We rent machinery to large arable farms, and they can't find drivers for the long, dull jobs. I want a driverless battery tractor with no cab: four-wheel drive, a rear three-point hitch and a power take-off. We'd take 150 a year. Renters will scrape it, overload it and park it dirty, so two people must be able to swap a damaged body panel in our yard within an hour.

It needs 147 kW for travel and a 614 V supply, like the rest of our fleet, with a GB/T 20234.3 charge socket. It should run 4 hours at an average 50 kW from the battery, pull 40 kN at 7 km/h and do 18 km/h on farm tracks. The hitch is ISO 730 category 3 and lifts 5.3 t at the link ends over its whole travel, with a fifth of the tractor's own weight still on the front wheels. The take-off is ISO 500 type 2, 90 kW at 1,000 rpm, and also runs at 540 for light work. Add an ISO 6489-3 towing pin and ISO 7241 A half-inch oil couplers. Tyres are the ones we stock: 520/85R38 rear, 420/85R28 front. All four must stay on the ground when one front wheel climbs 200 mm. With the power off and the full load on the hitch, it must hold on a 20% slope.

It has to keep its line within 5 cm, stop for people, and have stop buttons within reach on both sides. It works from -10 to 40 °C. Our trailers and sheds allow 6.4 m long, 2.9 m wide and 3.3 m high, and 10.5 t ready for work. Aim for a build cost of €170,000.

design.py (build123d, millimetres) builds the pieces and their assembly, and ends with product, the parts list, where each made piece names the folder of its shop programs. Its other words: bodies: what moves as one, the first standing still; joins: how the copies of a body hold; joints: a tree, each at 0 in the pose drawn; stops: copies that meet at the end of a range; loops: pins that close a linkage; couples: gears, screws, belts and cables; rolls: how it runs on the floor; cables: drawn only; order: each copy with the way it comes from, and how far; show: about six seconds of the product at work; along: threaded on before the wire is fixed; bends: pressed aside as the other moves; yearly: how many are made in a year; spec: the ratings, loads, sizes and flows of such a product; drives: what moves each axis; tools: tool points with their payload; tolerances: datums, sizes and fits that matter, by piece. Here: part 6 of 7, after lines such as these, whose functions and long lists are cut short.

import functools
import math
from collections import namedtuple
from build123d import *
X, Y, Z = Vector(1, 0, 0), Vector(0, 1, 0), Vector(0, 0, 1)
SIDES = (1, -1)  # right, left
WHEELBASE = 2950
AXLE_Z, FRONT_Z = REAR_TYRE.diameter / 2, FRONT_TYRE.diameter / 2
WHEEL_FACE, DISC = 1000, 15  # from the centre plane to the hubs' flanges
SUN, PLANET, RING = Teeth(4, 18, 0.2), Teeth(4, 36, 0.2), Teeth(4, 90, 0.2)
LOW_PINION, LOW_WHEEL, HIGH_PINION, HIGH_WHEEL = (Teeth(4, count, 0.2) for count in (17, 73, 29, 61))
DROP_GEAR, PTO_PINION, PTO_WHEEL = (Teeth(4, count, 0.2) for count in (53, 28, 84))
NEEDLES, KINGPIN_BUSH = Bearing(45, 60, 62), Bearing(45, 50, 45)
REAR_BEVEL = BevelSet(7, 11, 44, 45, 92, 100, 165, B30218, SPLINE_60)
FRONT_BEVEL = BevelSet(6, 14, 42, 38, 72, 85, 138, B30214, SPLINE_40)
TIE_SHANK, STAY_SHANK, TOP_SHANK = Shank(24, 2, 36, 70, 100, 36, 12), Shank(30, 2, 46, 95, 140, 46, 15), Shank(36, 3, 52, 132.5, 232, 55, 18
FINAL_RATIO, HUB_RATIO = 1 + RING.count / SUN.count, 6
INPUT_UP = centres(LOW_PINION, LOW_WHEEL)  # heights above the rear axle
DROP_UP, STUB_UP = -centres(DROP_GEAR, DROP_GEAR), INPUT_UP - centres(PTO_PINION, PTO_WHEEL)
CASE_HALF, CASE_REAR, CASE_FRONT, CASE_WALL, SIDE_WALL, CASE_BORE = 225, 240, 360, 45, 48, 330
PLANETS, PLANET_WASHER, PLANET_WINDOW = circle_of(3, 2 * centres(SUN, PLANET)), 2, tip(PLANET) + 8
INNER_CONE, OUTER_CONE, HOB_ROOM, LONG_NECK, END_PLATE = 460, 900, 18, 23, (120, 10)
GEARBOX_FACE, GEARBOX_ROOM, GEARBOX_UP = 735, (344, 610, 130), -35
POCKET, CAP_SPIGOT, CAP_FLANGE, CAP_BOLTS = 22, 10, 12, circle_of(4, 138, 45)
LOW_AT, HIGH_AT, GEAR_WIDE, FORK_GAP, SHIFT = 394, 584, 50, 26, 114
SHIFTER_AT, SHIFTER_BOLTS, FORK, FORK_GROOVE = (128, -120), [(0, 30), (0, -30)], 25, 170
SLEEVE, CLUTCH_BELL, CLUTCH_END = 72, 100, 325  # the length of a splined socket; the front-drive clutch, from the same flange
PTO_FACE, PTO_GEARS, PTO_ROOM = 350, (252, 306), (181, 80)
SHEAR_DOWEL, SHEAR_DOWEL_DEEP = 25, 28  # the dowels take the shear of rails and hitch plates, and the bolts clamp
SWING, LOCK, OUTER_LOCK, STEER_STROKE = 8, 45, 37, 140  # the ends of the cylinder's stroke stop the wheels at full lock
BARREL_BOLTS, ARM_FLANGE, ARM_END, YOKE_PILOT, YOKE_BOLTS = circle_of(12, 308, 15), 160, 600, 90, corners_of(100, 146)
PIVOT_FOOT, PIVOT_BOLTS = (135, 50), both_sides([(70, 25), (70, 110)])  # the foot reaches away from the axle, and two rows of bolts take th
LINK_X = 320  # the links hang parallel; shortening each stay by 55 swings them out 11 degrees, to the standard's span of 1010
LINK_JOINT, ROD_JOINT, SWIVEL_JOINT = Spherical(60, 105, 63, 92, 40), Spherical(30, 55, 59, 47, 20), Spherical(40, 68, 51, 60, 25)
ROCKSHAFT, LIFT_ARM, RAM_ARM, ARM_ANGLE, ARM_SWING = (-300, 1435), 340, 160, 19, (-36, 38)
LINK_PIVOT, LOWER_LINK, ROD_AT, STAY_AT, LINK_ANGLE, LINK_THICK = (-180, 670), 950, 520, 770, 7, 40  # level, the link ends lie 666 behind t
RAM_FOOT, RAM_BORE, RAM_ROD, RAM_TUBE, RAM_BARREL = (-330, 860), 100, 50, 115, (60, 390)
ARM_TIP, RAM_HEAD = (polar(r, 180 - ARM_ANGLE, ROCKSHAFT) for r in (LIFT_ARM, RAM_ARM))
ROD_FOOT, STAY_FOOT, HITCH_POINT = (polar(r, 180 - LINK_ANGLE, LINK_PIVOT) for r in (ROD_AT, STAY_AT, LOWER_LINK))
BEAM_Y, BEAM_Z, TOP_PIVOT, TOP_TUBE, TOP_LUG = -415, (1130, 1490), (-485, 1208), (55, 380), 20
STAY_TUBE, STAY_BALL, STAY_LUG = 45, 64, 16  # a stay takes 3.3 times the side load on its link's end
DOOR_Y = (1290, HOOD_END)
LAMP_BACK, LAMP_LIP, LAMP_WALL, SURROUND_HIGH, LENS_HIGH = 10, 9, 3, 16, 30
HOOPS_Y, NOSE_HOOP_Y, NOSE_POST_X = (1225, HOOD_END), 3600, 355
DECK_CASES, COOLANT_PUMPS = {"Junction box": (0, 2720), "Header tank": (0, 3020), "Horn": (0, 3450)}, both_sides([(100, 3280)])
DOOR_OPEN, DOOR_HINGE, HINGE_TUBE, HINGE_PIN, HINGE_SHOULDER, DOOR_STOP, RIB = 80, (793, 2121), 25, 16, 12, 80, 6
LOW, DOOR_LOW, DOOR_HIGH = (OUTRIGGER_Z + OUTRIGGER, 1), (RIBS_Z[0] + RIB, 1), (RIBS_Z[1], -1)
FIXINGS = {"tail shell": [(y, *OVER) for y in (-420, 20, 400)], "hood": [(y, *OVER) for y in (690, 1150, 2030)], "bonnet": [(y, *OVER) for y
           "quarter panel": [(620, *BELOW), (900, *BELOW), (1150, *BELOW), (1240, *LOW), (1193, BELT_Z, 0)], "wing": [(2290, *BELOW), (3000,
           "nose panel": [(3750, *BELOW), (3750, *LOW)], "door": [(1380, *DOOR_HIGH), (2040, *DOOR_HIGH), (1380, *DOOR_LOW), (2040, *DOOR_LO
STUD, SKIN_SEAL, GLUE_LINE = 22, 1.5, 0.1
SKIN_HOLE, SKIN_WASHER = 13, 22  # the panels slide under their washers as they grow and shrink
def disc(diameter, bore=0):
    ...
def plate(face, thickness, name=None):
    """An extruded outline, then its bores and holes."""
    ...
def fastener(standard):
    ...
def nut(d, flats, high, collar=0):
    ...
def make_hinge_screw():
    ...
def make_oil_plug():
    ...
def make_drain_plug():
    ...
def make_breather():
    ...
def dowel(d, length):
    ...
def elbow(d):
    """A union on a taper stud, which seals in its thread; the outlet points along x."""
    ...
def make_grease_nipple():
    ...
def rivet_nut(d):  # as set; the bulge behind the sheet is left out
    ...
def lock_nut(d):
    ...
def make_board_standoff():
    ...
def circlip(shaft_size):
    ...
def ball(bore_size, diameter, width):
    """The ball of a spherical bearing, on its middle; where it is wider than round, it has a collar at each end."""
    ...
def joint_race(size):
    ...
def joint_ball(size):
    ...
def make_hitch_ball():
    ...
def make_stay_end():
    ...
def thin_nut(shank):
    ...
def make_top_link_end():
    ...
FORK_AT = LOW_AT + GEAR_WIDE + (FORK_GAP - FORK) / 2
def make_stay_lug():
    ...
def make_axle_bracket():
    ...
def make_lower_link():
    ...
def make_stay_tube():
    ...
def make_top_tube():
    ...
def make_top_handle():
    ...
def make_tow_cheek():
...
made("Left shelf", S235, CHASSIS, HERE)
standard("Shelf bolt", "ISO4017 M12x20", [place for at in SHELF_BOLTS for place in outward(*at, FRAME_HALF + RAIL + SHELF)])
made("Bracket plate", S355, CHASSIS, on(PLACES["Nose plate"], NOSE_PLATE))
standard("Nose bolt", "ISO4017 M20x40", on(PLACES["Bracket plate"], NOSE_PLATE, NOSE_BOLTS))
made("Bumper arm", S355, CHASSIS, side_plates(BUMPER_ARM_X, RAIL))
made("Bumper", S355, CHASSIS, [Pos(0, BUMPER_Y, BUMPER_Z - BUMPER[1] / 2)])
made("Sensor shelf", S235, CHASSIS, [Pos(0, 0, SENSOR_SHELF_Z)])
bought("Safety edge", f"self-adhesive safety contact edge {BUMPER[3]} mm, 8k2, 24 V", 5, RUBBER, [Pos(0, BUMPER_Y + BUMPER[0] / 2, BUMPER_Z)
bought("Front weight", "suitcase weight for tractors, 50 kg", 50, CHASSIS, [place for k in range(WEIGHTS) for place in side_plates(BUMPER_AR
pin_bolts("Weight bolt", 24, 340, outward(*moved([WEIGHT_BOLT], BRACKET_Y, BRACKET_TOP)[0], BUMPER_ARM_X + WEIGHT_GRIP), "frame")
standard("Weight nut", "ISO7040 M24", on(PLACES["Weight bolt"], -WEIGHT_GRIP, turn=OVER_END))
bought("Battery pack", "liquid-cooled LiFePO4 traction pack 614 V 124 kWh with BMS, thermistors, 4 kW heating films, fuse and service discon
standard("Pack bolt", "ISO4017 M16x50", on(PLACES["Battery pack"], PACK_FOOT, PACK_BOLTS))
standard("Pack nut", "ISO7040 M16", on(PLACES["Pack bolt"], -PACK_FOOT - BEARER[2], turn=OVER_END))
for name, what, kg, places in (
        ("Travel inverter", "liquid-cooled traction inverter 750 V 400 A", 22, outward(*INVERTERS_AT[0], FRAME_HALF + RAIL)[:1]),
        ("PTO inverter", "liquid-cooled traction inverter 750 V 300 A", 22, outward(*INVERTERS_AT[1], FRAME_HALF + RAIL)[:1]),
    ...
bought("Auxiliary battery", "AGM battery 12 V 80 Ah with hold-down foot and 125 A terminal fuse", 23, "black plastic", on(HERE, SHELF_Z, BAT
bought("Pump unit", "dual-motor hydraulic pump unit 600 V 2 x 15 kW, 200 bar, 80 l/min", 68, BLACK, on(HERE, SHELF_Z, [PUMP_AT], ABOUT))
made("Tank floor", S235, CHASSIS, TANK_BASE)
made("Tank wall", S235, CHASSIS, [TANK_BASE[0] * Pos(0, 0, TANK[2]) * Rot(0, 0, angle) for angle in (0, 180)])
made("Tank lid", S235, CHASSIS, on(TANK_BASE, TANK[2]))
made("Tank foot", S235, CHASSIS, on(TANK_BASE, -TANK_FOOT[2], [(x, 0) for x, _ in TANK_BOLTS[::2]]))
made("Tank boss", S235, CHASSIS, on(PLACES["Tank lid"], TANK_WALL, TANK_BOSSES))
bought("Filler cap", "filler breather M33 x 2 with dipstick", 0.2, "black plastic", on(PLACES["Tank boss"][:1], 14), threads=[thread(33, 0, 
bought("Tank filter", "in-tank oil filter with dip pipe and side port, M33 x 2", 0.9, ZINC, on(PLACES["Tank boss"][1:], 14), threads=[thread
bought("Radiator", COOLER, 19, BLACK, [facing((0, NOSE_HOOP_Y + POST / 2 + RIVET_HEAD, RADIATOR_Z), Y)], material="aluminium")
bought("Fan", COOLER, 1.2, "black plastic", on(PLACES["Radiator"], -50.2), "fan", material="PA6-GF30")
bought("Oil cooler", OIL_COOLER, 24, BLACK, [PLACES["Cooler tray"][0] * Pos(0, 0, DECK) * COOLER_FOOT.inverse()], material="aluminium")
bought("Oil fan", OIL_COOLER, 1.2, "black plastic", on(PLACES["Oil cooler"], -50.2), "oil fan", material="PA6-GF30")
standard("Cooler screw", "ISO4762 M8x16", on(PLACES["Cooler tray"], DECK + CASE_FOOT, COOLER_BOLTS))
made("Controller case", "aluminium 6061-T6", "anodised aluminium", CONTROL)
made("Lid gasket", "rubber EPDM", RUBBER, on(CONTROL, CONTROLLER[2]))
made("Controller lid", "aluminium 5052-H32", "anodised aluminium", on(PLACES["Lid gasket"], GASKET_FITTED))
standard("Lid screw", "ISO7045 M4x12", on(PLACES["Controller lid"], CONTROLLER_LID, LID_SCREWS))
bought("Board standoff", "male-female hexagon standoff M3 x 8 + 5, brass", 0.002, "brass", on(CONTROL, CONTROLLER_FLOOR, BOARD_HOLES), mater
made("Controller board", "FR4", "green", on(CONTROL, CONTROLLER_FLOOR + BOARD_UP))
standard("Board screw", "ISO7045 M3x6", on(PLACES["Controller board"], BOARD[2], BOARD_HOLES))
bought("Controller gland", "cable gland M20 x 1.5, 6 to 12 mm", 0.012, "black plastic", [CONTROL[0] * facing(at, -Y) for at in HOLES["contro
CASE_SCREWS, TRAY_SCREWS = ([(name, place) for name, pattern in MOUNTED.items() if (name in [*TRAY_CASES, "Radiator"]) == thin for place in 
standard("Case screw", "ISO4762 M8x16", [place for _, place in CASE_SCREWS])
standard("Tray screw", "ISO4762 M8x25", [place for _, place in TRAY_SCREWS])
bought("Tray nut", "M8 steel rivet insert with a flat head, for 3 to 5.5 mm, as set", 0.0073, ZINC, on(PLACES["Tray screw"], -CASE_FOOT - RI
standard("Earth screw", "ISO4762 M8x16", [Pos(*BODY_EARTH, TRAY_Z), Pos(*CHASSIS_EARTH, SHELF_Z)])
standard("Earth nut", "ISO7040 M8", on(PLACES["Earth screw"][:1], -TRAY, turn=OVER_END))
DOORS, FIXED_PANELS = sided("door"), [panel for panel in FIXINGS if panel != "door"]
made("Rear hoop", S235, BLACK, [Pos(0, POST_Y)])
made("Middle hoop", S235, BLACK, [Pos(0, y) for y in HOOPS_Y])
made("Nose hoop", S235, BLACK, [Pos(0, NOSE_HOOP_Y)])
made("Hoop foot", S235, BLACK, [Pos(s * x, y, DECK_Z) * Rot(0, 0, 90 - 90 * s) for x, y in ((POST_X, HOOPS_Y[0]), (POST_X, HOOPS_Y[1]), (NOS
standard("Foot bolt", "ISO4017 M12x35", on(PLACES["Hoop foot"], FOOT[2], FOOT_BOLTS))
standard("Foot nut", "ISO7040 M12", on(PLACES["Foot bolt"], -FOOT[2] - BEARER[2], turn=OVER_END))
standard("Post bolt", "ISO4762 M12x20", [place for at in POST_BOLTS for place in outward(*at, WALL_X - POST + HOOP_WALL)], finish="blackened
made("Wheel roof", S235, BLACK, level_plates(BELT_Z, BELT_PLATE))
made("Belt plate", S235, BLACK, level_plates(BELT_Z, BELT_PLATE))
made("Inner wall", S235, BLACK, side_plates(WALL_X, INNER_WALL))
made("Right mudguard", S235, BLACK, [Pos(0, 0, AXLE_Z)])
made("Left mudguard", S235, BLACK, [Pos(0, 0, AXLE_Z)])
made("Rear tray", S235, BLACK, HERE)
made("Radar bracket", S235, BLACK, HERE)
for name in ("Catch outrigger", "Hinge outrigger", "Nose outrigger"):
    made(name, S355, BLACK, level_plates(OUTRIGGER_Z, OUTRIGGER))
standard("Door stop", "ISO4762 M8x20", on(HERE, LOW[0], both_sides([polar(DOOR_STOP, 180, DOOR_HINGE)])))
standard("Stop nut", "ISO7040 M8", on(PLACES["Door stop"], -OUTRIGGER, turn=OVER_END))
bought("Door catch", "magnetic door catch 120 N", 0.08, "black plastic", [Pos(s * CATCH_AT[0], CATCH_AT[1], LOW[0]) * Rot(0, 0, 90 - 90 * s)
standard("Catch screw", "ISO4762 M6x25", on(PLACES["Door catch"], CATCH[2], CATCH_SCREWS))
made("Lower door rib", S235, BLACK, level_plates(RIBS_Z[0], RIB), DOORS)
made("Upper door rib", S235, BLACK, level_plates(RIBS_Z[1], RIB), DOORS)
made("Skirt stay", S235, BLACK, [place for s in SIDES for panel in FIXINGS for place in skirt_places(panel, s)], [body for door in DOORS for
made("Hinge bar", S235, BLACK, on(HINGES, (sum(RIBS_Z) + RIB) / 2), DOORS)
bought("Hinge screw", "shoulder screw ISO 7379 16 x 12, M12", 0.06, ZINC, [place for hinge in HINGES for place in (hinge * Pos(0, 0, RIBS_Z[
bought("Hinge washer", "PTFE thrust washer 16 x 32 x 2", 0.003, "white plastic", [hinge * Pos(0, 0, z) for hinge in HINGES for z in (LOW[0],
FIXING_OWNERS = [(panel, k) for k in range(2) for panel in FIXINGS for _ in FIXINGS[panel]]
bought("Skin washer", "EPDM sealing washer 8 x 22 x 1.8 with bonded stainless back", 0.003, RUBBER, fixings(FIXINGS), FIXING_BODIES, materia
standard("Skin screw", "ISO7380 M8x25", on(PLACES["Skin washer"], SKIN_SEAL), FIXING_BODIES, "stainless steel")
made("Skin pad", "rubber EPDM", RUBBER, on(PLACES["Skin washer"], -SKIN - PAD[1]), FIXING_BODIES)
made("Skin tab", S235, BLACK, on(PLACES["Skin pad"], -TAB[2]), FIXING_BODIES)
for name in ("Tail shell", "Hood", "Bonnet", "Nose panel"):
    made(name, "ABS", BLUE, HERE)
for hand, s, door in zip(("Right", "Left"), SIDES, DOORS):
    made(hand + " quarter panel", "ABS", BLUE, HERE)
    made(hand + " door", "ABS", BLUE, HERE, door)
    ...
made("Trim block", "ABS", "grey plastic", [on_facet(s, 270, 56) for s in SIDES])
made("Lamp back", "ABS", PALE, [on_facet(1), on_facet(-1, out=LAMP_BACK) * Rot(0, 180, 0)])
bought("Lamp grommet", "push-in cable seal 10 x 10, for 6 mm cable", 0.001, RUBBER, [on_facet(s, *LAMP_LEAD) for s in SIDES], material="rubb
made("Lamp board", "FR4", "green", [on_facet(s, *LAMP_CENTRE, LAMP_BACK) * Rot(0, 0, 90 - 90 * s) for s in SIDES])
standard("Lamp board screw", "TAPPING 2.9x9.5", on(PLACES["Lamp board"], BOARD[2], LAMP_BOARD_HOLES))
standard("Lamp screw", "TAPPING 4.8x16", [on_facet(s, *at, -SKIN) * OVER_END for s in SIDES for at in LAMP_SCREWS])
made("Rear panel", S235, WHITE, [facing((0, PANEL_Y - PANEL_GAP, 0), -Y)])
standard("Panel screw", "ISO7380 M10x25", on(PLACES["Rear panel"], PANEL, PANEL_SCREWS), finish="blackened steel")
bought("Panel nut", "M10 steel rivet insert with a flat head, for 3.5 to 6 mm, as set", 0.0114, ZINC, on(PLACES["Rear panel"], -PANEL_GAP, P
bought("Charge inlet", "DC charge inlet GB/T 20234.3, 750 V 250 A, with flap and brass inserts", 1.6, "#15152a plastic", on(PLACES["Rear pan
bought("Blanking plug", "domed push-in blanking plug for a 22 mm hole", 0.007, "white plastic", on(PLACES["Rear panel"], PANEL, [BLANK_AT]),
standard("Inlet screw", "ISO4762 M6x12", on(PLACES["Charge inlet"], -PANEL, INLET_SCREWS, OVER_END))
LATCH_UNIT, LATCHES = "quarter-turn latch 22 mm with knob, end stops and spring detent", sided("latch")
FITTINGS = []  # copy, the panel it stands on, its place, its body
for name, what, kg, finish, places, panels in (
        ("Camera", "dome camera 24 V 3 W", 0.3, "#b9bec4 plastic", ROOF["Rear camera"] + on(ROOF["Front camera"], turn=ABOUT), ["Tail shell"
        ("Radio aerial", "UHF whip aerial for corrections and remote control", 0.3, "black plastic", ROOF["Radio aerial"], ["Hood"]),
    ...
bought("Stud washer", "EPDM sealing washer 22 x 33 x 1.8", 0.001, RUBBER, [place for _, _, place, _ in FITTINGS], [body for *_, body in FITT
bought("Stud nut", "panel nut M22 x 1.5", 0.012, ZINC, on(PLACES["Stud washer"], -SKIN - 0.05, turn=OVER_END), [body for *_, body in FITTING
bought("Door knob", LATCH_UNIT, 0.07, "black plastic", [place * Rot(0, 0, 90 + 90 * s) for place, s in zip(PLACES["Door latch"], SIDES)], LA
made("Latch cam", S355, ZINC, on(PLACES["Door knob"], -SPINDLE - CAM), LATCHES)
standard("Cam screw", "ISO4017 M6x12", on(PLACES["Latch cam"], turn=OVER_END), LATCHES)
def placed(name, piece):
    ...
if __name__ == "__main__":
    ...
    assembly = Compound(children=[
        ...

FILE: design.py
        *placed("Rod pin", make_rod_pin()),  # Rod pin
        *placed("Rod circlip", circlip(30)),  # Rod circlip
        *placed("Keeper screw", fastener("ISO4762 M6x16")),  # Keeper screw
        *placed("Lower link", make_lower_link()),  # Lower link
        *placed("Link joint race", joint_race(LINK_JOINT)),  # Link joint race
        *placed("Link joint ball", joint_ball(LINK_JOINT)),  # Link joint ball
        *placed("Rod joint race", joint_race(ROD_JOINT)),  # Rod joint race
        *placed("Rod joint ball", joint_ball(ROD_JOINT)),  # Rod joint ball
        *placed("Swivel joint race", joint_race(SWIVEL_JOINT)),  # Swivel joint race
        *placed("Swivel joint ball", joint_ball(SWIVEL_JOINT)),  # Swivel joint ball
        *placed("Hitch ball", make_hitch_ball()),  # Hitch ball
        *placed("Stay tube", make_stay_tube()),  # Stay tube
        *placed("Stay end", make_stay_end()),  # Stay end
        *placed("Stay end LH", make_stay_end()),  # Stay end LH
        *placed("Stay lock nut", thin_nut(STAY_SHANK)),  # Stay lock nut
        *placed("Stay lock nut LH", thin_nut(STAY_SHANK)),  # Stay lock nut LH
        *placed("Stay ball", ball(30.1, 54, STAY_BALL)),  # Stay ball
        *placed("Stay lug", make_stay_lug()),  # Stay lug
        *placed("Stay bolt", fastener("ISO4014 M30x160")),  # Stay bolt
        *placed("Stay nut", lock_nut(30)),  # Stay nut
        *placed("Axle bracket", make_axle_bracket()),  # Axle bracket
        *placed("Bracket bolt", fastener("ISO4762 M16x55")),  # Bracket bolt
        *placed("Bracket dowel", dowel(20, 50)),  # Bracket dowel
        *placed("Top tube", make_top_tube()),  # Top tube
        *placed("Top handle", make_top_handle()),  # Top handle
        *placed("Top link end", make_top_link_end()),  # Top link end
        *placed("Top link end LH", make_top_link_end()),  # Top link end LH
        *placed("Top lock nut", thin_nut(TOP_SHANK)),  # Top lock nut
        *placed("Top lock nut LH", thin_nut(TOP_SHANK)),  # Top lock nut LH
        *placed("Top pin", make_top_pin()),  # Top pin
        *placed("Top circlip", circlip(32)),  # Top circlip
        *placed("Top link clip", make_top_link_clip()),  # Top link clip
        *placed("Coupler bank", make_coupler_bank()),  # Coupler bank
        *placed("Beam screw", fastener("ISO4762 M8x20")),  # Beam screw
        *placed("Tow cheek", make_tow_cheek()),  # Tow cheek
        *placed("Tow pad", make_tow_pad()),  # Tow pad
        *placed("Tow jaw", make_tow_jaw()),  # Tow jaw
        *placed("PTO shield", make_pto_shield()),  # PTO shield
        *placed("Tow shim", make_tow_shim()),  # Tow shim
        *placed("Tow bolt", fastener("ISO4017 M24x60")),  # Tow bolt
        *placed("Tow pin", make_tow_pin()),  # Tow pin
        *placed("Tow clip", make_r_clip_clip()),  # Tow clip
        *placed("Breather", make_breather()),  # Breather
        *placed("Oil plug", make_oil_plug()),  # Oil plug
        *placed("Drain plug", make_drain_plug()),  # Drain plug
        *placed("Oil union", elbow(24)),  # Oil union
        *placed("Grease nipple", make_grease_nipple()),  # Grease nipple
        *placed("Right rail", make_right_rail()),  # Right rail
        *placed("Left rail", make_left_rail()),  # Left rail
        *placed("Rail shim", make_rail_shim()),  # Rail shim
        *placed("Rail dowel", dowel(SHEAR_DOWEL, 50)),  # Rail dowel
        *placed("Rail bolt", fastener("ISO4017 M20x45")),  # Rail bolt
        *placed("Bulkhead", make_bulkhead()),  # Bulkhead
        *placed("Shear plate", make_shear_plate()),  # Shear plate
        *placed("Saddle", make_saddle()),  # Saddle
        *placed("Saddle web", make_saddle_web()),  # Saddle web
        *placed("Swing pad", make_swing_pad()),  # Swing pad
        *placed("Nose plate", make_nose_plate()),  # Nose plate
        *placed("Pack bearer", make_pack_bearer()),  # Pack bearer
        *placed("Hoop bearer", make_hoop_bearer()),  # Hoop bearer
        *placed("Nose bearer", make_nose_bearer()),  # Nose bearer
        *placed("Front deck", make_front_deck()),  # Front deck
        *placed("Cooler post", make_cooler_post()),  # Cooler post
        *placed("Cooler tray", make_cooler_tray()),  # Cooler tray
        *placed("Right shelf", make_right_shelf()),  # Right shelf
        *placed("Left shelf", make_left_shelf()),  # Left shelf
        *placed("Shelf bolt", fastener("ISO4017 M12x20")),  # Shelf bolt
        *placed("Bracket plate", make_bracket_plate()),  # Bracket plate
        *placed("Nose bolt", fastener("ISO4017 M20x40")),  # Nose bolt
        *placed("Bumper arm", make_bumper_arm()),  # Bumper arm
        *placed("Bumper", make_bumper()),  # Bumper
        *placed("Sensor shelf", make_sensor_shelf()),  # Sensor shelf
        *placed("Safety edge", make_safety_edge()),  # Safety edge
        *placed("Front weight", make_front_weight()),  # Front weight
        *placed("Weight bolt", fastener("ISO4014 M24x340")),  # Weight bolt
        *placed("Weight nut", lock_nut(24)),  # Weight nut
        *placed("Battery pack", make_battery_pack()),  # Battery pack
        *placed("Pack bolt", fastener("ISO4017 M16x50")),  # Pack bolt
        *placed("Pack nut", lock_nut(16)),  # Pack nut
        *placed("Travel inverter", cased("Travel inverter")),  # Travel inverter
        *placed("PTO inverter", cased("PTO inverter")),  # PTO inverter
        *placed("Valve block", cased("Valve block")),  # Valve block
        *placed("Pump controller", cased("Pump controller")),  # Pump controller
        *placed("DC converter", cased("DC converter")),  # DC converter
        *placed("High-voltage box", cased("High-voltage box")),  # High-voltage box
        *placed("Low-voltage box", cased("Low-voltage box")),  # Low-voltage box
        *placed("Guidance computer", cased("Guidance computer")),  # Guidance computer
        *placed("Coolant pump", cased("Coolant pump")),  # Coolant pump
        *placed("Header tank", cased("Header tank")),  # Header tank
        *placed("Junction box", cased("Junction box")),  # Junction box
        *placed("Lube pump", cased("Lube pump")),  # Lube pump
        *placed("Main switch", cased("Main switch")),  # Main switch
        *placed("Horn", cased("Horn")),  # Horn
        *placed("Lidar", cased("Lidar")),  # Lidar
        *placed("Radar", cased("Radar")),  # Radar
        *placed("Auxiliary battery", make_auxiliary_battery()),  # Auxiliary battery
        *placed("Pump unit", make_pump_unit()),  # Pump unit
        *placed("Tank floor", make_tank_floor()),  # Tank floor
        *placed("Tank wall", make_tank_wall()),  # Tank wall
        *placed("Tank lid", make_tank_lid()),  # Tank lid
        *placed("Tank foot", make_tank_foot()),  # Tank foot
        *placed("Tank boss", make_tank_boss()),  # Tank boss
        *placed("Filler cap", tank_fitting(70, 50, 30)),  # Filler cap
        *placed("Tank filter", tank_fitting(60, 70, 400)),  # Tank filter
        *placed("Radiator", make_radiator()),  # Radiator
        *placed("Fan", make_fan()),  # Fan
        *placed("Oil cooler", make_oil_cooler()),  # Oil cooler
        *placed("Oil fan", make_fan()),  # Oil fan
        *placed("Cooler screw", fastener("ISO4762 M8x16")),  # Cooler screw
        *placed("Controller case", make_controller_case()),  # Controller case
        *placed("Lid gasket", make_lid_gasket()),  # Lid gasket
        *placed("Controller lid", make_controller_lid()),  # Controller lid
        *placed("Lid screw", fastener("ISO7045 M4x12")),  # Lid screw
        *placed("Board standoff", make_board_standoff()),  # Board standoff
        *placed("Controller board", make_controller_board()),  # Controller board
        *placed("Board screw", fastener("ISO7045 M3x6")),  # Board screw
        *placed("Controller gland", make_controller_gland()),  # Controller gland
        *placed("Case screw", fastener("ISO4762 M8x16")),  # Case screw
        *placed("Tray screw", fastener("ISO4762 M8x25")),  # Tray screw
        *placed("Tray nut", rivet_nut(8)),  # Tray nut
        *placed("Earth screw", fastener("ISO4762 M8x16")),  # Earth screw
        *placed("Earth nut", lock_nut(8)),  # Earth nut
        *placed("Rear hoop", make_rear_hoop()),  # Rear hoop
        *placed("Middle hoop", make_middle_hoop()),  # Middle hoop
        *placed("Nose hoop", make_nose_hoop()),  # Nose hoop
        *placed("Hoop foot", make_hoop_foot()),  # Hoop foot
        *placed("Foot bolt", fastener("ISO4017 M12x35")),  # Foot bolt
        *placed("Foot nut", lock_nut(12)),  # Foot nut
        *placed("Post bolt", fastener("ISO4762 M12x20")),  # Post bolt
        *placed("Wheel roof", make_wheel_roof()),  # Wheel roof
        *placed("Belt plate", make_belt_plate()),  # Belt plate
        *placed("Inner wall", make_inner_wall()),  # Inner wall
        *placed("Right mudguard", make_right_mudguard()),  # Right mudguard
        *placed("Left mudguard", make_left_mudguard()),  # Left mudguard
        *placed("Rear tray", make_rear_tray()),  # Rear tray
        *placed("Radar bracket", make_radar_bracket()),  # Radar bracket
        *placed("Catch outrigger", make_catch_outrigger()),  # Catch outrigger
        *placed("Hinge outrigger", make_hinge_outrigger()),  # Hinge outrigger
        *placed("Nose outrigger", make_nose_outrigger()),  # Nose outrigger
        *placed("Door stop", fastener("ISO4762 M8x20")),  # Door stop
        *placed("Stop nut", lock_nut(8)),  # Stop nut
        *placed("Door catch", make_door_catch()),  # Door catch
        *placed("Catch screw", fastener("ISO4762 M6x25")),  # Catch screw
        *placed("Lower door rib", make_lower_door_rib()),  # Lower door rib
        *placed("Upper door rib", make_upper_door_rib()),  # Upper door rib
        *placed("Skirt stay", make_skirt_stay()),  # Skirt stay
        *placed("Hinge bar", make_hinge_bar()),  # Hinge bar
        *placed("Hinge screw", make_hinge_screw()),  # Hinge screw
        *placed("Hinge washer", plate(disc(32, HINGE_PIN + 0.2), 2)),  # Hinge washer
        *placed("Skin washer", plate(disc(SKIN_WASHER, 8.2), SKIN_SEAL)),  # Skin washer
        *placed("Skin screw", fastener("ISO7380 M8x25")),  # Skin screw
        *placed("Skin pad", make_skin_pad()),  # Skin pad
        *placed("Skin tab", make_skin_tab()),  # Skin tab
        *placed("Tail shell", make_tail_shell()),  # Tail shell
        *placed("Hood", make_hood()),  # Hood
        *placed("Bonnet", make_bonnet()),  # Bonnet
        *placed("Nose panel", make_nose_panel()),  # Nose panel
        *placed("Right quarter panel", make_right_quarter_panel()),  # Right quarter panel
        *placed("Right door", make_right_door()),  # Right door
        *placed("Right wing", make_right_wing()),  # Right wing
        *placed("Right trim", make_right_trim()),  # Right trim
        *placed("Right lamp surround", make_right_lamp_surround()),  # Right lamp surround
        *placed("Right lamp lens", make_right_lamp_lens()),  # Right lamp lens
        *placed("Left quarter panel", make_left_quarter_panel()),  # Left quarter panel
        *placed("Left door", make_left_door()),  # Left door
        *placed("Left wing", make_left_wing()),  # Left wing
        *placed("Left trim", make_left_trim()),  # Left trim
        *placed("Left lamp surround", make_left_lamp_surround()),  # Left lamp surround
        *placed("Left lamp lens", make_left_lamp_lens()),  # Left lamp lens
        *placed("Trim block", make_trim_block()),  # Trim block
        *placed("Lamp back", make_lamp_back()),  # Lamp back
        *placed("Lamp grommet", plate(disc(10, 6), LAMP_BACK)),  # Lamp grommet
        *placed("Lamp board", make_lamp_board()),  # Lamp board
        *placed("Lamp board screw", fastener("TAPPING 2.9x9.5")),  # Lamp board screw
        *placed("Lamp screw", fastener("TAPPING 4.8x16")),  # Lamp screw
        *placed("Rear panel", make_rear_panel()),  # Rear panel
        *placed("Blanking plug", make_blanking_plug()),  # Blanking plug
        *placed("Panel screw", fastener("ISO7380 M10x25")),  # Panel screw
        *placed("Panel nut", rivet_nut(10)),  # Panel nut
        *placed("Charge inlet", make_charge_inlet()),  # Charge inlet
        *placed("Inlet screw", fastener("ISO4762 M6x12")),  # Inlet screw
        *placed("Camera", make_camera()),  # Camera
        *placed("Radio aerial", make_radio_aerial()),  # Radio aerial
        *placed("Satellite antenna", make_satellite_antenna()),  # Satellite antenna
        *placed("Stub aerial", make_stub_aerial()),  # Stub aerial
        *placed("Headlamp", make_headlamp()),  # Headlamp
        *placed("Stop button", make_stop_button()),  # Stop button
        *placed("Door latch", make_door_latch()),  # Door latch
        *placed("Stud washer", plate(disc(33, STUD + 0.2), SKIN_SEAL)),  # Stud washer
        *placed("Stud nut", nut(STUD, 27, 6)),  # Stud nut
        *placed("Door knob", make_door_knob()),  # Door knob
        *placed("Latch cam", make_latch_cam()),  # Latch cam
        *placed("Cam screw", fastener("ISO4017 M6x12")),  # Cam screw
    ])


# ======== Joins. Screws of M10 and over are class 10.9; every screw without a lock nut is set with thread locker.
# The shims that set the taper rollers' preload, behind caps and end plates, are left out
def paired(kind, *pairs):
    """Joins the copies of the first piece, share by share, to those of the second; either may be a list of copies."""
    lists = [[copies(side) if isinstance(side, str) else side for side in pair] for pair in pairs]
    return [[copy, b[k * len(b) // len(a)], kind] for a, b in lists for k, copy in enumerate(a)]


def between(name, *members):
    """Welds every copy of the members to every copy of a piece."""
    return [[a, b, "weld"] for member in members for a in copies(member) for b in copies(name)]


def tab_plate(panel, y, face, way):
    """The plate that a skin tab stands on."""
    if panel == "door":
        return "Lower door rib" if way > 0 else "Upper door rib"
    if (face, way) == LOW:
        return "Catch outrigger" if y < DOOR_Y[0] else "Hinge outrigger" if y < WHEELBASE else "Nose outrigger"
    return "Wheel roof" if y < HOOPS_Y[0] else "Belt plate"


SKIRT_STAYS = iter(copies("Skirt stay"))
TAB_PLATES = [f"{tab_plate(panel, *at)}-{k}" if at[2] else next(SKIRT_STAYS) for k in (1, 2) for panel in FIXINGS for at in FIXINGS[panel]]
JOINS = [
    *paired("press", ("Differential cup", "Brake housing"), ("Differential cone", "Rear differential"), ("Brake pin", "Brake cap"), ("Housing dowel", "Centre housing"), ("Planet bearing", "Planet"), ("Planet pin", "Carrier"),
            ("Cap dowel", "Brake housing"), ("Carrier dowel", "Carrier"), ("Hitch dowel", "Centre housing"), ("Rail dowel", "Centre housing"), ("Bracket dowel", 2 * copies("Trumpet")),
            ("Axle cup", "Trumpet"), ("Axle cone", "Axle shaft"), ("Axle seal", "Trumpet"), ("Pinion cup", "Pinion cartridge"), ("Pinion cone", "Pinion shaft"),
            ("Input cup", ["Centre housing-1", "Gearbox housing-1"]), ("Input cone", "Input shaft"), ("Input seal", "Motor adapter"), ("Quill seal", "Input shaft"),
            ("Nose bearing outer ring", "Gearbox housing"), ("Nose bearing inner ring", "Pinion shaft"), ("Drop cup", "Pivot cartridge"), ("Drop cone", ["Drop shaft-1", "Front pinion-1"]), ("Drop seal", "Pivot cartridge"),
            ("PTO cup", 2 * ["Centre housing-1", "PTO housing-1"]), ("PTO cone", ["PTO pinion-1", "PTO shaft-1"]), ("PTO seal", "Seal cap"),
            ("Front cup", "Axle arm"), ("Front cone", "Front differential"), ("Arm seal", "Axle arm"), ("Pivot bush", "Pivot block"), ("Kingpin bush", "Yoke"),
            ("Rock bush", "Rock tube"), ("Link joint race", "Lower link"), ("Rod joint race", "Lower link"), ("Swivel joint race", "Swivel link"), ("Lamp grommet", "Lamp back"), ("Blanking plug", "Rear panel"), ("Mount bush", "Bulkhead"),
            ("Rear tyre", "Rear rim"), ("Front tyre", "Front rim")),  # the beads are pressed on their seats by the air
    *paired("weld", ("Rear disc", "Rear rim"), ("Front disc", "Front rim"), ("Clevis lug", "Steering arm"), ("Hitch ball", "Lower link"), ("Top lug", "Hitch beam"), ("Anchor pin", "Hitch plate"),
            ("Ram rib", "Hitch plate"), ("Ram cheek", 2 * copies("Ram rib")), (copies("Ram cheek", 1, 2), "Hitch plate"), (copies("Stay lug", 1, 3), "Axle bracket"), (copies("Stay lug", 2, 4), "Lower link"),
            ("Cooler post", "Front deck"), ("Cooler post", "Cooler tray"), ("Radar bracket", "Rear hoop"),
            ("Lift arm", 2 * copies("Arm hub")), ("Tow pad", "Tow cheek"), ("Top handle", "Top tube"), ("Swing pad", "Saddle"), ("Saddle web", "Saddle"), ("Tank boss", "Tank lid"),
            ("Hoop foot", copies("Middle hoop") + copies("Nose hoop")), ("Inner wall", "Wheel roof"), ("Wheel roof", "Belt plate"), (["Right mudguard-1", "Left mudguard-1"], "Inner wall"),
            (copies("Catch outrigger") + copies("Wheel roof"), ["Middle hoop-1"]), (copies("Hinge outrigger") + copies("Belt plate"), ["Middle hoop-2"]), ("Lower door rib", "Hinge bar"), ("Upper door rib", "Hinge bar"), ("Skin tab", TAB_PLATES),
            *[("Skirt stay", [f"{name}-{n}" for n in (1, 2) for name in (fixed, rib, rib)]) for fixed, rib in (("Catch outrigger", "Lower door rib"), ("Wheel roof", "Upper door rib"))]),
    *between("Hitch plate", "Rock tube", "Hitch beam"), *between("Tow cheek", "Tow jaw", "PTO shield"),
    *[join for rail in ("Right rail", "Left rail") for join in between(rail, "Bulkhead", "Shear plate", "Saddle", "Saddle web", "Nose plate", "Pack bearer", "Hoop bearer", "Nose bearer", "Front deck")],
    *between("Bumper arm", "Bracket plate", "Bumper"), *between("Sensor shelf", "Bracket plate", "Bumper arm"), *between("Tank floor", "Tank wall", "Tank foot"), *between("Tank lid", "Tank wall"), [*copies("Tank wall"), "weld"],
    *between("Rear hoop", "Wheel roof", "Inner wall"), *between("Belt plate", "Nose hoop"), *between("Rear tray", "Inner wall"), *between("Nose hoop", "Nose outrigger"),
    *paired("crimp", ("Tray nut", 3 * ["Rear tray-1"] + ["Nose hoop-1"]), ("Panel nut", "Rear hoop")),
    *paired("snap", ("Planet circlip", "Planet pin"), ("Gear circlip", "Pinion shaft"), ("Arm circlip", "Arm pin"), ("Ram circlip", "Ram pin"), ("Rod circlip", "Rod pin"), ("Top circlip", "Top pin"), ("Tow clip", "Tow pin")),
    *paired("glue", ("Quill sleeve", "Quill shaft"), ("Safety edge", "Bumper"), ("Skin pad", "Skin tab"), ("Trim block", "Tail shell"), (["Right trim-1", "Left trim-1"], "Trim block"),
            (["Right lamp surround-1", "Right lamp lens-1", "Left lamp surround-1", "Left lamp lens-1"], "Lamp back"))]


# ======== Axes
def joint(name, kind, base, moves, at, axis, span=None, **more):
    return {"name": name, "type": kind, "on": base, "moves": moves, "at": list(at), "axis": list(axis), **({"range": list(span)} if span else {}), **more}


def hinge(body, base, at, axis, span=None, **more):
    return joint(body, "hinge", base, body, at, axis, span, **more)


def geared(follows, drive, ratio, *pair, **more):
    return {"follows": follows, "drive": drive, "ratio": ratio, "between": list(pair), **more}


def pinned(a, b, at, axis):
    return {"between": [a, b], "at": list(at), "axis": list(axis)}


TOP_DROP = 134.6

JOINTS = [hinge("rear differential", "frame", (0, 0, AXLE_Z), -X),
          hinge("pinion shaft", "frame", (0, CASE_FRONT, AXLE_Z), Y),
          hinge("input shaft", "frame", (0, HIGH_AT, AXLE_Z + INPUT_UP), Y),
          hinge("propeller shaft", "frame", (0, GEARBOX_FACE, FRONT_Z), Y),
          joint("range", "slide", "frame", "shift fork", PLACES["Shift barrel"][0].position, Y, (0, SHIFT)),
          joint("range wheel", "slide", "pinion shaft", "range wheel", (0, FORK_AT, AXLE_Z), Y),
          hinge("PTO", "frame", (0, -PTO_GEARS[1], AXLE_Z + STUB_UP), Y),
          hinge("quill", "frame", (0, -PTO_GEARS[1], AXLE_Z + INPUT_UP), Y),
          joint("axle swing", "hinge", "frame", "front axle", (0, WHEELBASE, FRONT_Z), Y, (-SWING, SWING), holds_by="load"),
          hinge("front differential", "front axle", (0, WHEELBASE, FRONT_Z), -X),
          joint("steering", "hinge", "front axle", KNUCKLES[0], KINGPINS[0].position, Z, (-LOCK, OUTER_LOCK)),
          hinge(KNUCKLES[1], "front axle", KINGPINS[1].position, Z),
          joint("steering rod", "slide", "front axle", "steering rod", (0, STEER_Y, STEER_Z), X),
          joint("hitch", "hinge", "frame", "rockshaft", (0, *ROCKSHAFT), -X, [angle - ARM_ANGLE for angle in ARM_SWING]),
          hinge("top link", "frame", (0, *TOP_PIVOT), X, (0, TOP_DROP), holds_by=["Top link clip-1", "Top tube-1"]),  # it also sways on its ball, and its length is set by the handle
          hinge("tow pin", "frame", PLACES["Tow pin"][0].position, Z, slack=True),  # it also lifts out once its clip is pulled
          hinge("fan", "frame", PLACES["Fan"][0].position, Y),
          hinge("oil fan", "frame", PLACES["Oil fan"][0].position, Y)]
LOOPS = [pinned("shift fork", "range wheel", (0, FORK_AT + FORK / 2, AXLE_Z), Y)]
COUPLES = [geared(SUNS[1], REAR_WHEELS[1], FINAL_RATIO, "Sun shaft-2", "Planet-4", planet=True),
           geared("rear differential", SUNS[1], 1, "Rear differential-1", "Rear side gear-2", unit=True),
           geared(SUNS[0], "rear differential", 1, "Rear side gear-1", "Rear differential-1", unit=True),
           geared(REAR_WHEELS[0], SUNS[0], 1 / FINAL_RATIO, "Planet-1", "Sun shaft-1", planet=True),
           geared("pinion shaft", "rear differential", -REAR_BEVEL.crown / REAR_BEVEL.pinion, "Pinion shaft-1", "Rear differential-1", unit=True),
           geared("input shaft", "pinion shaft", -LOW_WHEEL.count / LOW_PINION.count, "Input shaft-1", "Range wheel-1"),
           geared("propeller shaft", "pinion shaft", -1, "Drop gear-2", "Drop gear-1"),
           geared("front differential", "propeller shaft", FRONT_BEVEL.pinion / FRONT_BEVEL.crown, "Front differential-1", "Front pinion-1", unit=True),
           geared("quill", "PTO", -PTO_WHEEL.count / PTO_PINION.count, "PTO pinion-1", "PTO wheel-1")]
STOPS = [{"joint": "top link", "at": TOP_DROP, "between": ["Top tube-1", "PTO shield-1"]}]
for k, (hand, s) in enumerate(zip(HANDS, SIDES)):
    n, x = k + 1, s * LINK_X
    JOINTS += [hinge(REAR_WHEELS[k], "frame", (s * OUTER_CONE, 0, AXLE_Z), -X),
               hinge(SUNS[k], "frame", (s * REAR_BEVEL.shoulder, 0, AXLE_Z), -X),
               hinge(FRONT_WHEELS[k], KNUCKLES[k], (s * WHEEL_FACE, WHEELBASE, FRONT_Z), -X),
               hinge(f"{hand} hub sun", KNUCKLES[k], (s * WHEEL_FACE, WHEELBASE, FRONT_Z), -X),
               hinge(f"{hand} half shaft", "front axle", (s * ARM_END, WHEELBASE, FRONT_Z), -X),
               hinge(TIE_RODS[k], "steering rod", TIE_BALLS[2 * k], Z),  # a ball at each end
               hinge(LINKS[k], "frame", (x, *LINK_PIVOT), -X),  # a ball; its stay, at the length set, leaves it this one axis
               hinge(LIFT_RODS[k], "rockshaft", (x, *ARM_TIP), X),  # a ball at each end
               hinge(f"{hand} ram barrel", "frame", (x, *RAM_FOOT), X),
               joint(f"{hand} ram", "slide", f"{hand} ram barrel", f"{hand} ram rod", (RAMS[k] * Pos(0, 0, RAM_BARREL[1])).position, Plane(RAMS[k]).z_dir),
               hinge(DOORS[k], "frame", PLACES["Hinge bar"][k].position, Z * s, (0, DOOR_OPEN), holds_by="hand", after={LATCHES[k]: 90}),
               hinge(LATCHES[k], DOORS[k], PLACES["Door knob"][k].position, Plane(PLACES["Door knob"][k]).z_dir * -s, (0, 90), holds_by=[f"Door latch-{n}", f"Door knob-{n}"])]
    LOOPS += [pinned(TIE_RODS[k], KNUCKLES[k], TIE_BALLS[2 * k + 1], Z), pinned(LIFT_RODS[k], LINKS[k], (x, *ROD_FOOT), X), pinned(f"{hand} ram rod", "rockshaft", (x, *RAM_HEAD), X)]
    STOPS += [{"joint": "axle swing", "at": -s * SWING, "between": [f"Axle arm-{n}", f"Swing pad-{n}"]},
              {"joint": DOORS[k], "at": 0, "between": [f"Lower door rib-{n}", f"Door catch-{n}"]}, {"joint": DOORS[k], "at": DOOR_OPEN, "between": [f"Lower door rib-{n}", f"Door stop-{n}"]}]
    COUPLES += [geared(f"{hand} half shaft", "front differential", 1, f"Front side gear-{n}", "Front differential-1", unit=True),
                geared(f"{hand} hub sun", f"{hand} half shaft", 1, f"Hub sun-{n}", f"Half shaft-{n}", unit=True),
                geared(FRONT_WHEELS[k], f"{hand} hub sun", 1 / HUB_RATIO, f"Hub drum-{n}", f"Hub sun-{n}", unit=True)]
for k, (body, copy, place) in enumerate(zip(PLANET_BODIES, copies("Planet"), PLACES["Planet"])):
    side = k // len(PLANETS)
    JOINTS.append(hinge(body, REAR_WHEELS[side], (place * Pos(0, 0, NEEDLES.width / 2)).position, -X))
    COUPLES.append(geared(body, REAR_WHEELS[side], -RING.count / PLANET.count, copy, f"Ring gear-{side + 1}", planet=True))

# One motor turns all four wheels through two differentials, coupled here as when running straight: 640 N m x 103 in the low range, less losses, is 58 kN m between them; 3000 rpm / 50.5 in the high range is 20 km/h.
# The clutch lets the front axle roll free beyond 15 degrees of lock and in the high range; its springs close it with the brakes.
DRIVES = [{"joint": REAR_WHEELS[1], "by": ["Travel motor-1", "Travel rotor-1"], "rated": 58000, "peak": 75000, "speed": 350, "brake": True},
          {"joint": "steering", "by": ["Steering barrel-1", "Steering rod-1"], "rated": 5000, "peak": 9000, "speed": 25},  # 51.8 kN at 200 bar on an arm of 97 to 220
          {"joint": "hitch", "by": ["Ram barrel-1", "Ram rod-1"], "rated": 34000, "peak": 45000, "speed": 25, "brake": True},  # both rams, 157 kN each at 200 bar on an arm of 110 to 160, are listed as one
          {"joint": "PTO", "by": ["PTO motor-1", "PTO rotor-1"], "rated": 1020, "peak": 1370, "speed": 6000},
          {"joint": "range", "by": ["Shift barrel-1", "Shift rod-1"], "rated": 750, "peak": 1400, "speed": 200},  # at 20 bar
          {"joint": "fan", "by": ["Radiator-1", "Fan-1"], "rated": 1.8, "peak": 3, "speed": 15000},
          {"joint": "oil fan", "by": ["Oil cooler-1", "Oil fan-1"], "rated": 1.3, "peak": 2, "speed": 13000}]


# ======== Order of assembly
def put(what, way=None, travel=300, **more):
    """A step; what is a copy, a group or a list of copies."""
    return {"put": [what] if isinstance(what, str) else what, **({"from": list(Vector(way).normalized()), "travel": travel} if way is not None else {}), **more}


def group(name, first, *later):
    return {"group": name, "steps": [put(first), *later]}


def place_of(copy):
    name, number = copy.rsplit("-", 1)
    return PLACES[name][int(number) - 1]


def axis_of(copy):
    return Plane(place_of(copy)).z_dir


def driven(what, travel=80):
    """Steps for screws, nuts and pins, each of which comes along its own axis."""
    ways = {}
    for copy in copies(what) if isinstance(what, str) else what:
        ways.setdefault(tuple(round(c, 6) + 0 for c in axis_of(copy)), []).append(copy)
    return [put(batch, way, travel) for way, batch in ways.items()]


def rod_with_ends(name, k, rod, end, lock, balls=None, first=()):
    """Each rod end gets its lock nut, and is then screwed into the k-th rod."""
    ends, nuts = ([f"{piece}{suffix}-{k + 1}" for suffix in ("", " LH")] for piece in (end, lock))
    eyes = [group(f"{name} eye {i + 1}", [ends[i], share(balls, k)[i]] if balls else ends[i], put(nuts[i], axis_of(ends[i]), 150)) for i in range(2)]
    return [*eyes, group(name, f"{rod}-{k + 1}", *first, *[put("@" + eye["group"], -axis_of(copy), 150) for eye, copy in zip(eyes, ends)])]


def tucked(screws, travel):
    """A ring of screws in the lee of a flange: each is brought in from the side, then driven."""
    spots = [place_of(screw).position for screw in screws]
    middle = sum(spots, Vector()) / len(spots)
    return [put(screw, path=[list(axis_of(screw) * travel), list((spot - middle).normalized() * 600)]) for screw, spot in zip(screws, spots)]


def from_tube_ends(nuts):
    """Nuts that come in by the open ends of the bearers."""
    return [put([copy for copy in nuts if place_of(copy).position.X * s > 0], path=[[0, 0, -26], [s * 160, 0, 0]]) for s in SIDES]


def screws_of(name):
    return [screw for screw, (owner, _) in zip(copies("Case screw") + copies("Tray screw"), CASE_SCREWS + TRAY_SCREWS) if owner == name]


def mounted(name, way, *more):
    """A case, then its screws."""
    return [put(list(more) or copies(name), way, 900), put(screws_of(name), way, 900)]


def shelved(name, side, *more):
    """The same, over the lip of a shelf."""
    return [put(what, path=[[0, 0, lift], [side * 700, 0, 0]]) for what, lift in ((list(more) or copies(name), 50), (screws_of(name), 520))]


def fixed(name, panels, sides=(0, 1)):
    return [copy for copy, (panel, k) in zip(copies(name), FIXING_OWNERS) if panel in panels and k in sides]


def final_drive(k):
    n, out, hand = k + 1, X * SIDES[k], HANDS[k]
    discs, plates = share("Brake disc", k), share("Brake plate", k)
    pack = [copy for pair in zip(discs, plates) for copy in pair] + discs[-1:]
    cups, cones, planets, washers = (share(name, k) for name in ("Axle cup", "Axle cone", "Planet", "Planet washer"))
    return [group(f"{hand} piston", f"Brake piston-{n}", put(f"Piston ring-{n}", -out, 60), put(f"Skirt ring-{n}", out, 60)),
            group(f"{hand} brake cap", f"Brake cap-{n}", put(f"Cap ring-{n}", -out, 80), put(share("Brake pin", k), out, 60)),
            group(f"{hand} brake", f"Brake housing-{n}", put(f"Differential cup-{n}", -out), put(share("Cap dowel", k), out), *driven([f"Brake union-{n}"]),
                  *[put(part, out) for part in (f"Brake spring-{n}", f"@{hand} piston", *pack, f"@{hand} brake cap")]),
            put(f"@{hand} brake", out), put(f"Sun shaft-{n}", out), put(f"Ring gear-{n}", out),
            *[group(planet.lower(), planet, put(bearing, out, 80)) for planet, bearing in zip(planets, share("Planet bearing", k))],
            group(f"{hand} carrier", f"Carrier-{n}", put([f"End plate-{n}", *share("Carrier dowel", k), *washers[:3]], -out), *[put("@" + planet.lower(), -out) for planet in planets], put(washers[3:], -out),
                  put(f"Carrier plate-{n}", -out), *driven(share("Carrier bolt", k)), put(share("Planet pin", k), -out), put(share("Planet circlip", k), out, 60)),
            group(f"{hand} trumpet", f"Trumpet-{n}", put(cups[0], -out), put(cups[1], out), put(f"Axle shaft-{n}", out, 700), put(cones[0], -out), put(cones[1], out), put(f"Axle seal-{n}", out),
                  put(f"Wheel hub-{n}", out), put(f"End plate-{n + 2}", out), put(f"@{hand} carrier", -out), *driven(copies("End bolt", n, n + 2), 150)),
            put(f"@{hand} trumpet", out), *tucked(share("Trumpet bolt", k), 205)]


def front_wheel_end(k):
    n, out, hand = k + 1, X * SIDES[k], HANDS[k]
    aside = [group(f"{hand} axle arm", f"Axle arm-{n}", put(f"Front cup-{n}", -out), put(f"Arm seal-{n}", out)),
             group(f"{hand} yoke", f"Yoke-{n}", *driven(share("Kingpin bush", k))),
             group(f"{hand} knuckle", f"Knuckle-{n}", put([f"{part}-{n}" for part in ("Hub spindle", "Hub drum", "Hub sun", "Half shaft")], out, 900), *driven(share("Hub bolt", k), 250), put(share("Thrust washer", k), Y)),
             group(f"{hand} steering arm", f"Steering arm-{n}", put(f"Clevis lug-{n}", -Z)),
             *rod_with_ends(f"{hand} tie rod", k, "Tie rod", "Tie rod end", "Tie lock nut", "Tie rod ball")]
    fitted = [put(f"@{hand} yoke", out), *tucked(share("Yoke bolt", k), 50), put(f"@{hand} knuckle", out, 800), *driven(share("Kingpin", k), 120), *driven(share("Kingpin bolt", k)),
              put(f"@{hand} steering arm", Z), *driven(share("Steering arm bolt", k)), put(f"@{hand} tie rod", -Y), *driven(share("Tie bolt", k), 120), *driven(share("Tie nut", k))]
    return aside, fitted


def lift_arm(k):
    n, out, hand = k + 1, X * SIDES[k], HANDS[k]
    return [group(f"{hand} lift arm", f"Arm hub-{n}", put(f"Lift arm-{n}", -out), put(f"Lift arm-{n + 2}", out)),
            put(f"@{hand} lift arm", out, 110), put(f"End plate-{n + 4}", out), *driven([f"End bolt-{n + 4}"]),
            put([f"Ram barrel-{n}", f"Ram rod-{n}"], -Y), put([f"Arm pin-{n}", f"Ram pin-{n}"], out), put([f"Arm circlip-{n}", f"Ram circlip-{n}"], -out, 20)]


def linkage(k):
    n, out, hand, along = k + 1, X * SIDES[k], HANDS[k], Plane(RODS[k]).z_dir
    bracket_lug, link_lug = share("Stay lug", k)
    return [group(f"{hand} lower link", f"Lower link-{n}", put([f"Hitch ball-{n}", link_lug], out), *[put([f"{name} joint race-{n}", f"{name} joint ball-{n}"], out) for name in ("Link", "Rod")]),
            group(f"{hand} swivel", f"Swivel link-{n}", put([f"Swivel joint race-{n}", f"Swivel joint ball-{n}"], out)),
            put(f"@{hand} lower link", out, 800), put(f"End washer-{n}", out), *driven([f"Washer bolt-{n}"]),
            group(f"{hand} lift rod", f"Lift rod-{n}", put(f"Rod lock nut-{2 * n - 1}", -along), put(f"Rod lock nut-{2 * n}", along), put(f"Lower fork-{n}", -along), put(f"Upper fork-{n}", along), put(f"@{hand} swivel", along),
                  put(share("Fork spacer", k), X.cross(along)), put(f"Fork bolt-{n}", out), put(f"Fork nut-{n}", -out)),
            put(f"@{hand} lift rod", (0, -1, 0.75), 800), put([f"Arm pin-{n + 2}", f"Rod pin-{n}"], out), put([f"Arm circlip-{n + 2}", f"Rod circlip-{n}"], -out, 20), *driven(copies("Keeper screw")[k::2]),
            group(f"{hand} axle bracket", f"Axle bracket-{n}", put(bracket_lug, out)),
            put(f"@{hand} axle bracket", -Y), *driven(copies("Bracket dowel")[k::2]), *driven(copies("Bracket bolt")[k::2]),
            *rod_with_ends(f"{hand} stay", k, "Stay tube", "Stay end", "Stay lock nut", "Stay ball"),
            put(f"@{hand} stay", -Z), *driven(share("Stay bolt", k), 165), *driven(share("Stay nut", k), 60)]


def skin_screws(panel, sides):
    return [step for name in ("Skin washer", "Skin screw") for step in driven(fixed(name, [panel], sides), 40)]


def door(k):
    n, out, hand = k + 1, X * SIDES[k], HANDS[k]
    return [group(f"{hand} door", f"Hinge bar-{n}", put(f"Lower door rib-{n}", -Z), put(f"Upper door rib-{n}", Z), put(share("Skirt stay", k)[1:], -Z, 600),
                  put(fixed("Skin tab", ["door"], [k]), out), put(fixed("Skin pad", ["door"], [k]), out),
                  put(f"{hand.title()} door-1", out), *skin_screws("door", [k]), *dressed(f"{hand.title()} door")),
            put(share("Hinge washer", k), out), put(f"@{hand} door", out, 500), *driven(share("Hinge screw", k)), *driven([f"Door stop-{n}"]), *driven([f"Stop nut-{n}"]),
            *[put(f"{name}-{n}", path=[list(axis_of(f"Cam screw-{n}") * free), [0, 0, 150], [0, 20, 0], list(out * -120), [0, -200, 0], list(out * 600)])  # fitted with the door open
              for name, free in (("Latch cam", 6), ("Cam screw", 13))]]


def dressed(panel):
    """The washers, fittings and nuts of a panel."""
    sets = [(washer, copy, nut_copy) for washer, (copy, owner, *_), nut_copy in zip(copies("Stud washer"), FITTINGS, copies("Stud nut")) if owner == panel]
    knobs = dict(zip(copies("Door latch"), copies("Door knob")))
    return [{**step, "put": step["put"] + [knobs[copy] for copy in step["put"] if copy in knobs]} for batch in zip(*sets) for step in driven(batch, 40)]


def tail_lamp(k):
    n, hand, out = k + 1, HANDS[k].title(), Plane(on_facet(SIDES[k])).z_dir
    return (group(f"{HANDS[k]} lamp", f"Lamp back-{n}", put(f"Lamp grommet-{n}", out), put(f"Lamp board-{n}", out), *driven(share("Lamp board screw", k)), put(f"{hand} lamp lens-1", out), put(f"{hand} lamp surround-1", out)),
            [put(f"Trim block-{n}", out), put(f"@{HANDS[k]} lamp", out), *driven(share("Lamp screw", k), 30), put(f"{hand} trim-1", out + X * SIDES[k])])


WHEEL_ENDS, TAIL_LAMPS = [front_wheel_end(k) for k in range(2)], [tail_lamp(k) for k in range(2)]
WHEELS = [(end, k + 1, X * s) for end in ("Rear", "Front") for k, s in enumerate(SIDES)]
PANELS = [*[(f"{hand.title()} {panel}", panel, [k], X * SIDES[k]) for k, hand in enumerate(HANDS) for panel in ("quarter panel", "wing")],
          ("Nose panel", "nose panel", (0, 1), Y), *[(name, name.lower(), (0, 1), Z) for name in ("Tail shell", "Hood", "Bonnet")]]
ORDER = [
    # rear axle
    put("Centre housing-1"), *driven(["Drain plug-1", "Oil union-2", "Breather-1"]), *driven("Housing dowel"),
    group("rear differential", copies("Rear differential") + copies("Rear side gear"), put("Differential cone-1", X), put("Differential cone-2", -X)), put("@rear differential", -X, 400),
    *final_drive(0), *final_drive(1),
    # gearbox and motors
    group("pinion cartridge", "Pinion cartridge-1", put("Pinion cup-1", -Y), put("Pinion cup-2", Y)),
    group("pinion", "Pinion shaft-1", *[put(part, Y, 600) for part in ("Pinion cone-1", "@pinion cartridge", "Pinion cone-2", "Pinion nut-1")]),
    put("@pinion", Y), *driven("Pinion cartridge bolt"), put("Input cup-1", Y, 400), put("Range wheel-1", Y, 400),
    group("input shaft", "Input shaft-1", put(["Input cone-1", "Quill seal-1"], -Y), put("Input cone-2", Y)), put("@input shaft", path=[[0, POCKET + 2, 0], [0, 0, 300]]),
    put("Shift fork-1", (-SHIFTER_AT[0], 0, SHIFTER_AT[1])), put("Gear circlip-1", Y), put("Drop gear-1", Y),
    *[group(f"cartridge {n}", f"Pivot cartridge-{n}", put(f"Drop cup-{2 * n - 1}", -way), put(f"Drop cup-{2 * n}", way)) for n, way in ((1, Y), (2, -Y))],
    group("drop shaft", "Drop shaft-1", put("Drop cone-2", -Y), put("@cartridge 1", -Y), put("Drop cone-1", -Y), put("Drop seal-1", Y)),
    group("gearbox", "Gearbox housing-1", put("Oil union-1", Y), put("@drop shaft", Y), put(["Clutch case-1", "Clutch rotor-1"], Y), *driven("Clutch bolt", 300),
          *[put(part, -Y, 400) for part in ("Drop gear-2", "End washer-3", "Washer bolt-3")]),
    put("@gearbox", Y, 550), *driven("Gearbox bolt", 400), put("Input cup-2", Y), put(["Nose bearing outer ring-1", "Nose bearing inner ring-1"], Y), put("Bearing cap-1", Y),
    put(["Shift barrel-1", "Shift rod-1"], Y, 320), *driven(copies("Cap bolt", 1, 2, 3, 4, 13, 14)),
    group("adapter", "Motor adapter-1", put("Input seal-1", -Y)), put("@adapter", Y), *driven("Adapter bolt"),
    put(["Travel motor-1", "Travel rotor-1"], Y), *tucked(share("Motor bolt", 0), 37), put(["PTO motor-1", "PTO rotor-1"], Y), *tucked(share("Motor bolt", 1), 37),
    # power take-off
    group("quill", "Quill shaft-1", put("Quill sleeve-1", -Y, 750)), put("@quill", -Y, 1700), put(copies("PTO cup", 1, 3), -Y),
    group("PTO pinion", "PTO pinion-1", put("PTO cone-1", Y), put("PTO cone-2", -Y)), put("@PTO pinion", -Y),
    group("PTO shaft", "PTO shaft-1", put("PTO wheel-1", Y), put("PTO cone-3", Y), put("PTO cone-4", -Y)), put("@PTO shaft", -Y),
    put("PTO housing-1", -Y), *driven("PTO bolt", 130), put(copies("PTO cup", 2, 4), -Y), put(["Bearing cap-2", "Seal cap-1"], -Y), put("PTO seal-1", -Y), *driven(copies("Cap bolt", *range(5, 13)) + ["Sensor-1", "Oil plug-1"]),
    # hitch
    group("hitch frame", "Hitch plate-2", put(["Rock tube-1", "Hitch beam-1"], X), put("Hitch plate-1", X), put(copies("Top lug"), -Y), *driven("Anchor pin"),
          put(copies("Ram rib"), -Y), put(copies("Ram cheek"), -Y), *driven("Rock bush"), put("Rockshaft-1", X, 700),
          put("Grease nipple-1", Z), put(copies("Coupler bank") + copies("Top link clip"), -Y), *driven("Beam screw", 100)),
    put("@hitch frame", -Y, 700), put(share("Hitch shim", 0), Y, 400), put(share("Hitch shim", 1), -Z), *driven("Hitch dowel"), *driven("Hitch bolt"), *lift_arm(0), *lift_arm(1),
    group("clevis", "Tow cheek-2", put(copies("Tow jaw") + copies("PTO shield"), X), put("Tow cheek-1", X), put("Tow pad-1", X), put("Tow pad-2", -X)),
    put("@clevis", -Y), put(copies("Tow shim"), -Z), *driven("Tow bolt"), put("Tow pin-1", Z), put("Tow clip-1", -X, 150),
    *linkage(0), *linkage(1),
    *rod_with_ends("top link", 0, "Top tube", "Top link end", "Top lock nut", first=[put("Top handle-1", X)]),
    put("@top link", -Y), put("Top pin-1", X, 110), put("Top circlip-1", -X, 20),
    # frame and front axle
    group("frame", "Left rail-1", put(["Bulkhead-1", "Saddle-1"], X), put(copies("Saddle web"), X), put("Right rail-1", X), put("Nose plate-1", Y), put(copies("Swing pad"), -Z),
          put(copies("Pack bearer") + copies("Hoop bearer") + ["Nose bearer-1", "Front deck-1"], Z), put(copies("Shear plate"), Z), put(copies("Cooler post"), Z), put("Cooler tray-1", Z),
          put(share("Mount bush", 0), -Y, 40), put(share("Mount bush", 1), Y, 40)),
    put("@frame", Z, 700), put(copies("Rail shim"), Z, 700), *driven("Rail dowel"), *driven("Rail bolt"), *driven("Mount sleeve"), *driven("Mount washer"), *driven("Bulkhead bolt"),
    put("Cardan shaft-1", path=[[0, SLEEVE + 3, 0], [0, 0, -300]]),
    group("front differential", copies("Front differential") + copies("Front side gear"), put("Front cone-1", X), put("Front cone-2", -X)),
    group("front pinion", "Front pinion-1", *[put(part, -Y) for part in ("Drop cone-3", "@cartridge 2", "Drop cone-4", "Front pinion nut-1", "Drop seal-2")]),
    *[group(f"pivot block {n}", f"Pivot block-{n}", put(f"Pivot bush-{n}", way), put(f"Grease nipple-{n + 1}", -Z)) for n, way in ((1, Y), (2, -Y))],
    *WHEEL_ENDS[0][0], *WHEEL_ENDS[1][0],
    group("front axle", "Front housing-1", put("@front differential", -X), put("@right axle arm", X), put("@left axle arm", -X), *driven("Arm bolt"),
          put("@front pinion", -Y), put("Pivot trunnion-1", Y), *driven(copies("Cartridge bolt") + ["Oil plug-2", "Breather-2", "Drain plug-2"]),
          put(["Steering barrel-1", "Steering rod-1"], (0, -1, 1)), *driven("Cylinder bolt"), put("@pivot block 1", -Y), put("@pivot block 2", Y), *WHEEL_ENDS[0][1], *WHEEL_ENDS[1][1], put("Steering sensor-1", Z)),
    put("@front axle", path=[[0, PIVOT_FOOT[0] + 5, 0], [0, 0, -400]]), *driven("Pivot bolt"),
    group("bumper", "Bracket plate-1", put(copies("Bumper arm"), Y), put("Bumper-1", Y), put("Sensor shelf-1", Z), put("Safety edge-1", Y), *mounted("Lidar", Z),
          *driven(["Radar-1"]), *driven(screws_of("Radar")[:2])),
    put("@bumper", Y), *driven("Nose bolt"), *[put(weight, Z, 450) for weight in copies("Front weight")], *driven("Weight bolt", 350), *driven("Weight nut"),
    # supply, hydraulics and control
    put("Right shelf-1", X), put("Left shelf-1", -X), *driven("Shelf bolt"), *driven(["Earth screw-2"]), *shelved("Auxiliary battery", 1), *shelved("Pump controller", 1), *shelved("DC converter", 1), *shelved("Pump unit", -1),
    group("tank", "Tank floor-1", put("Tank wall-1", Z), put("Tank wall-2", Z, 500), put("Tank lid-1", Z), put(copies("Tank foot"), -Z), put(copies("Tank boss"), Z), put(copies("Filler cap") + copies("Tank filter"), Z, 420)),
    *mounted("Valve block", -X), *mounted("Lube pump", -X), *shelved("Tank foot", -1, "@tank"), *mounted("Travel inverter", X), *mounted("PTO inverter", X), *mounted("Main switch", X),
    group("controller", "Controller case-1", *driven("Board standoff"), put("Controller board-1", Z), *driven("Board screw"), *driven("Controller gland"), put("Lid gasket-1", Z), put("Controller lid-1", Z), *driven("Lid screw")),
    put("@controller", path=[[0, 0, 100], [0, 100, 0], [0, 0, 400]]), *driven(screws_of("Controller case")),
    *[step for name in (*DECK_CASES, "Coolant pump") for step in mounted(name, Z)], put(["Oil cooler-1", "Oil fan-1"], Z), *driven("Cooler screw"),
    put(copies("Battery pack"), Z), *driven("Pack bolt"), *from_tube_ends(copies("Pack nut")),
    # body
    group("body frame", "Rear hoop-1", put("Inner wall-1", X), put("Inner wall-2", -X), put("Rear tray-1", Y, 1200), put("Radar bracket-1", -Y), put("Right mudguard-1", X), put("Left mudguard-1", -X), put(copies("Wheel roof"), Z, 500),
          put("Middle hoop-1", Y), put(copies("Belt plate", 1), X), put(copies("Belt plate", 2), -X), put(["Middle hoop-2", "Nose hoop-1"], -Z, 600), put(copies("Hoop foot"), -Z),
          *[put([f"{place} outrigger-{k + 1}" for place in ("Catch", "Hinge", "Nose")], X * s) for k, s in enumerate(SIDES)], put(copies("Skirt stay")[::3], -Z, 600),
          *[put(fixed(name, FIXED_PANELS, [k]), X * s) for name in ("Skin tab", "Skin pad") for k, s in enumerate(SIDES)], put(copies("Door catch"), Z), *driven("Catch screw"),
          *driven("Tray nut"), *driven("Panel nut"), *driven(["Earth screw-1"]), *driven("Earth nut")),
    put("@body frame", Z, 1500), put(copies("Foot bolt"), path=[[0, 0, 40], [0, -60, 0], [0, 0, 1200]]),
    *from_tube_ends(copies("Foot nut")[1::2]), *from_tube_ends(copies("Foot nut")[::2]), *driven("Post bolt"),
    *mounted("High-voltage box", Z), *mounted("Low-voltage box", Z), *mounted("Guidance computer", Z), *mounted("Radiator", Y, "Radiator-1", "Fan-1"), *driven(["Radar-2"]), *driven(screws_of("Radar")[2:]),
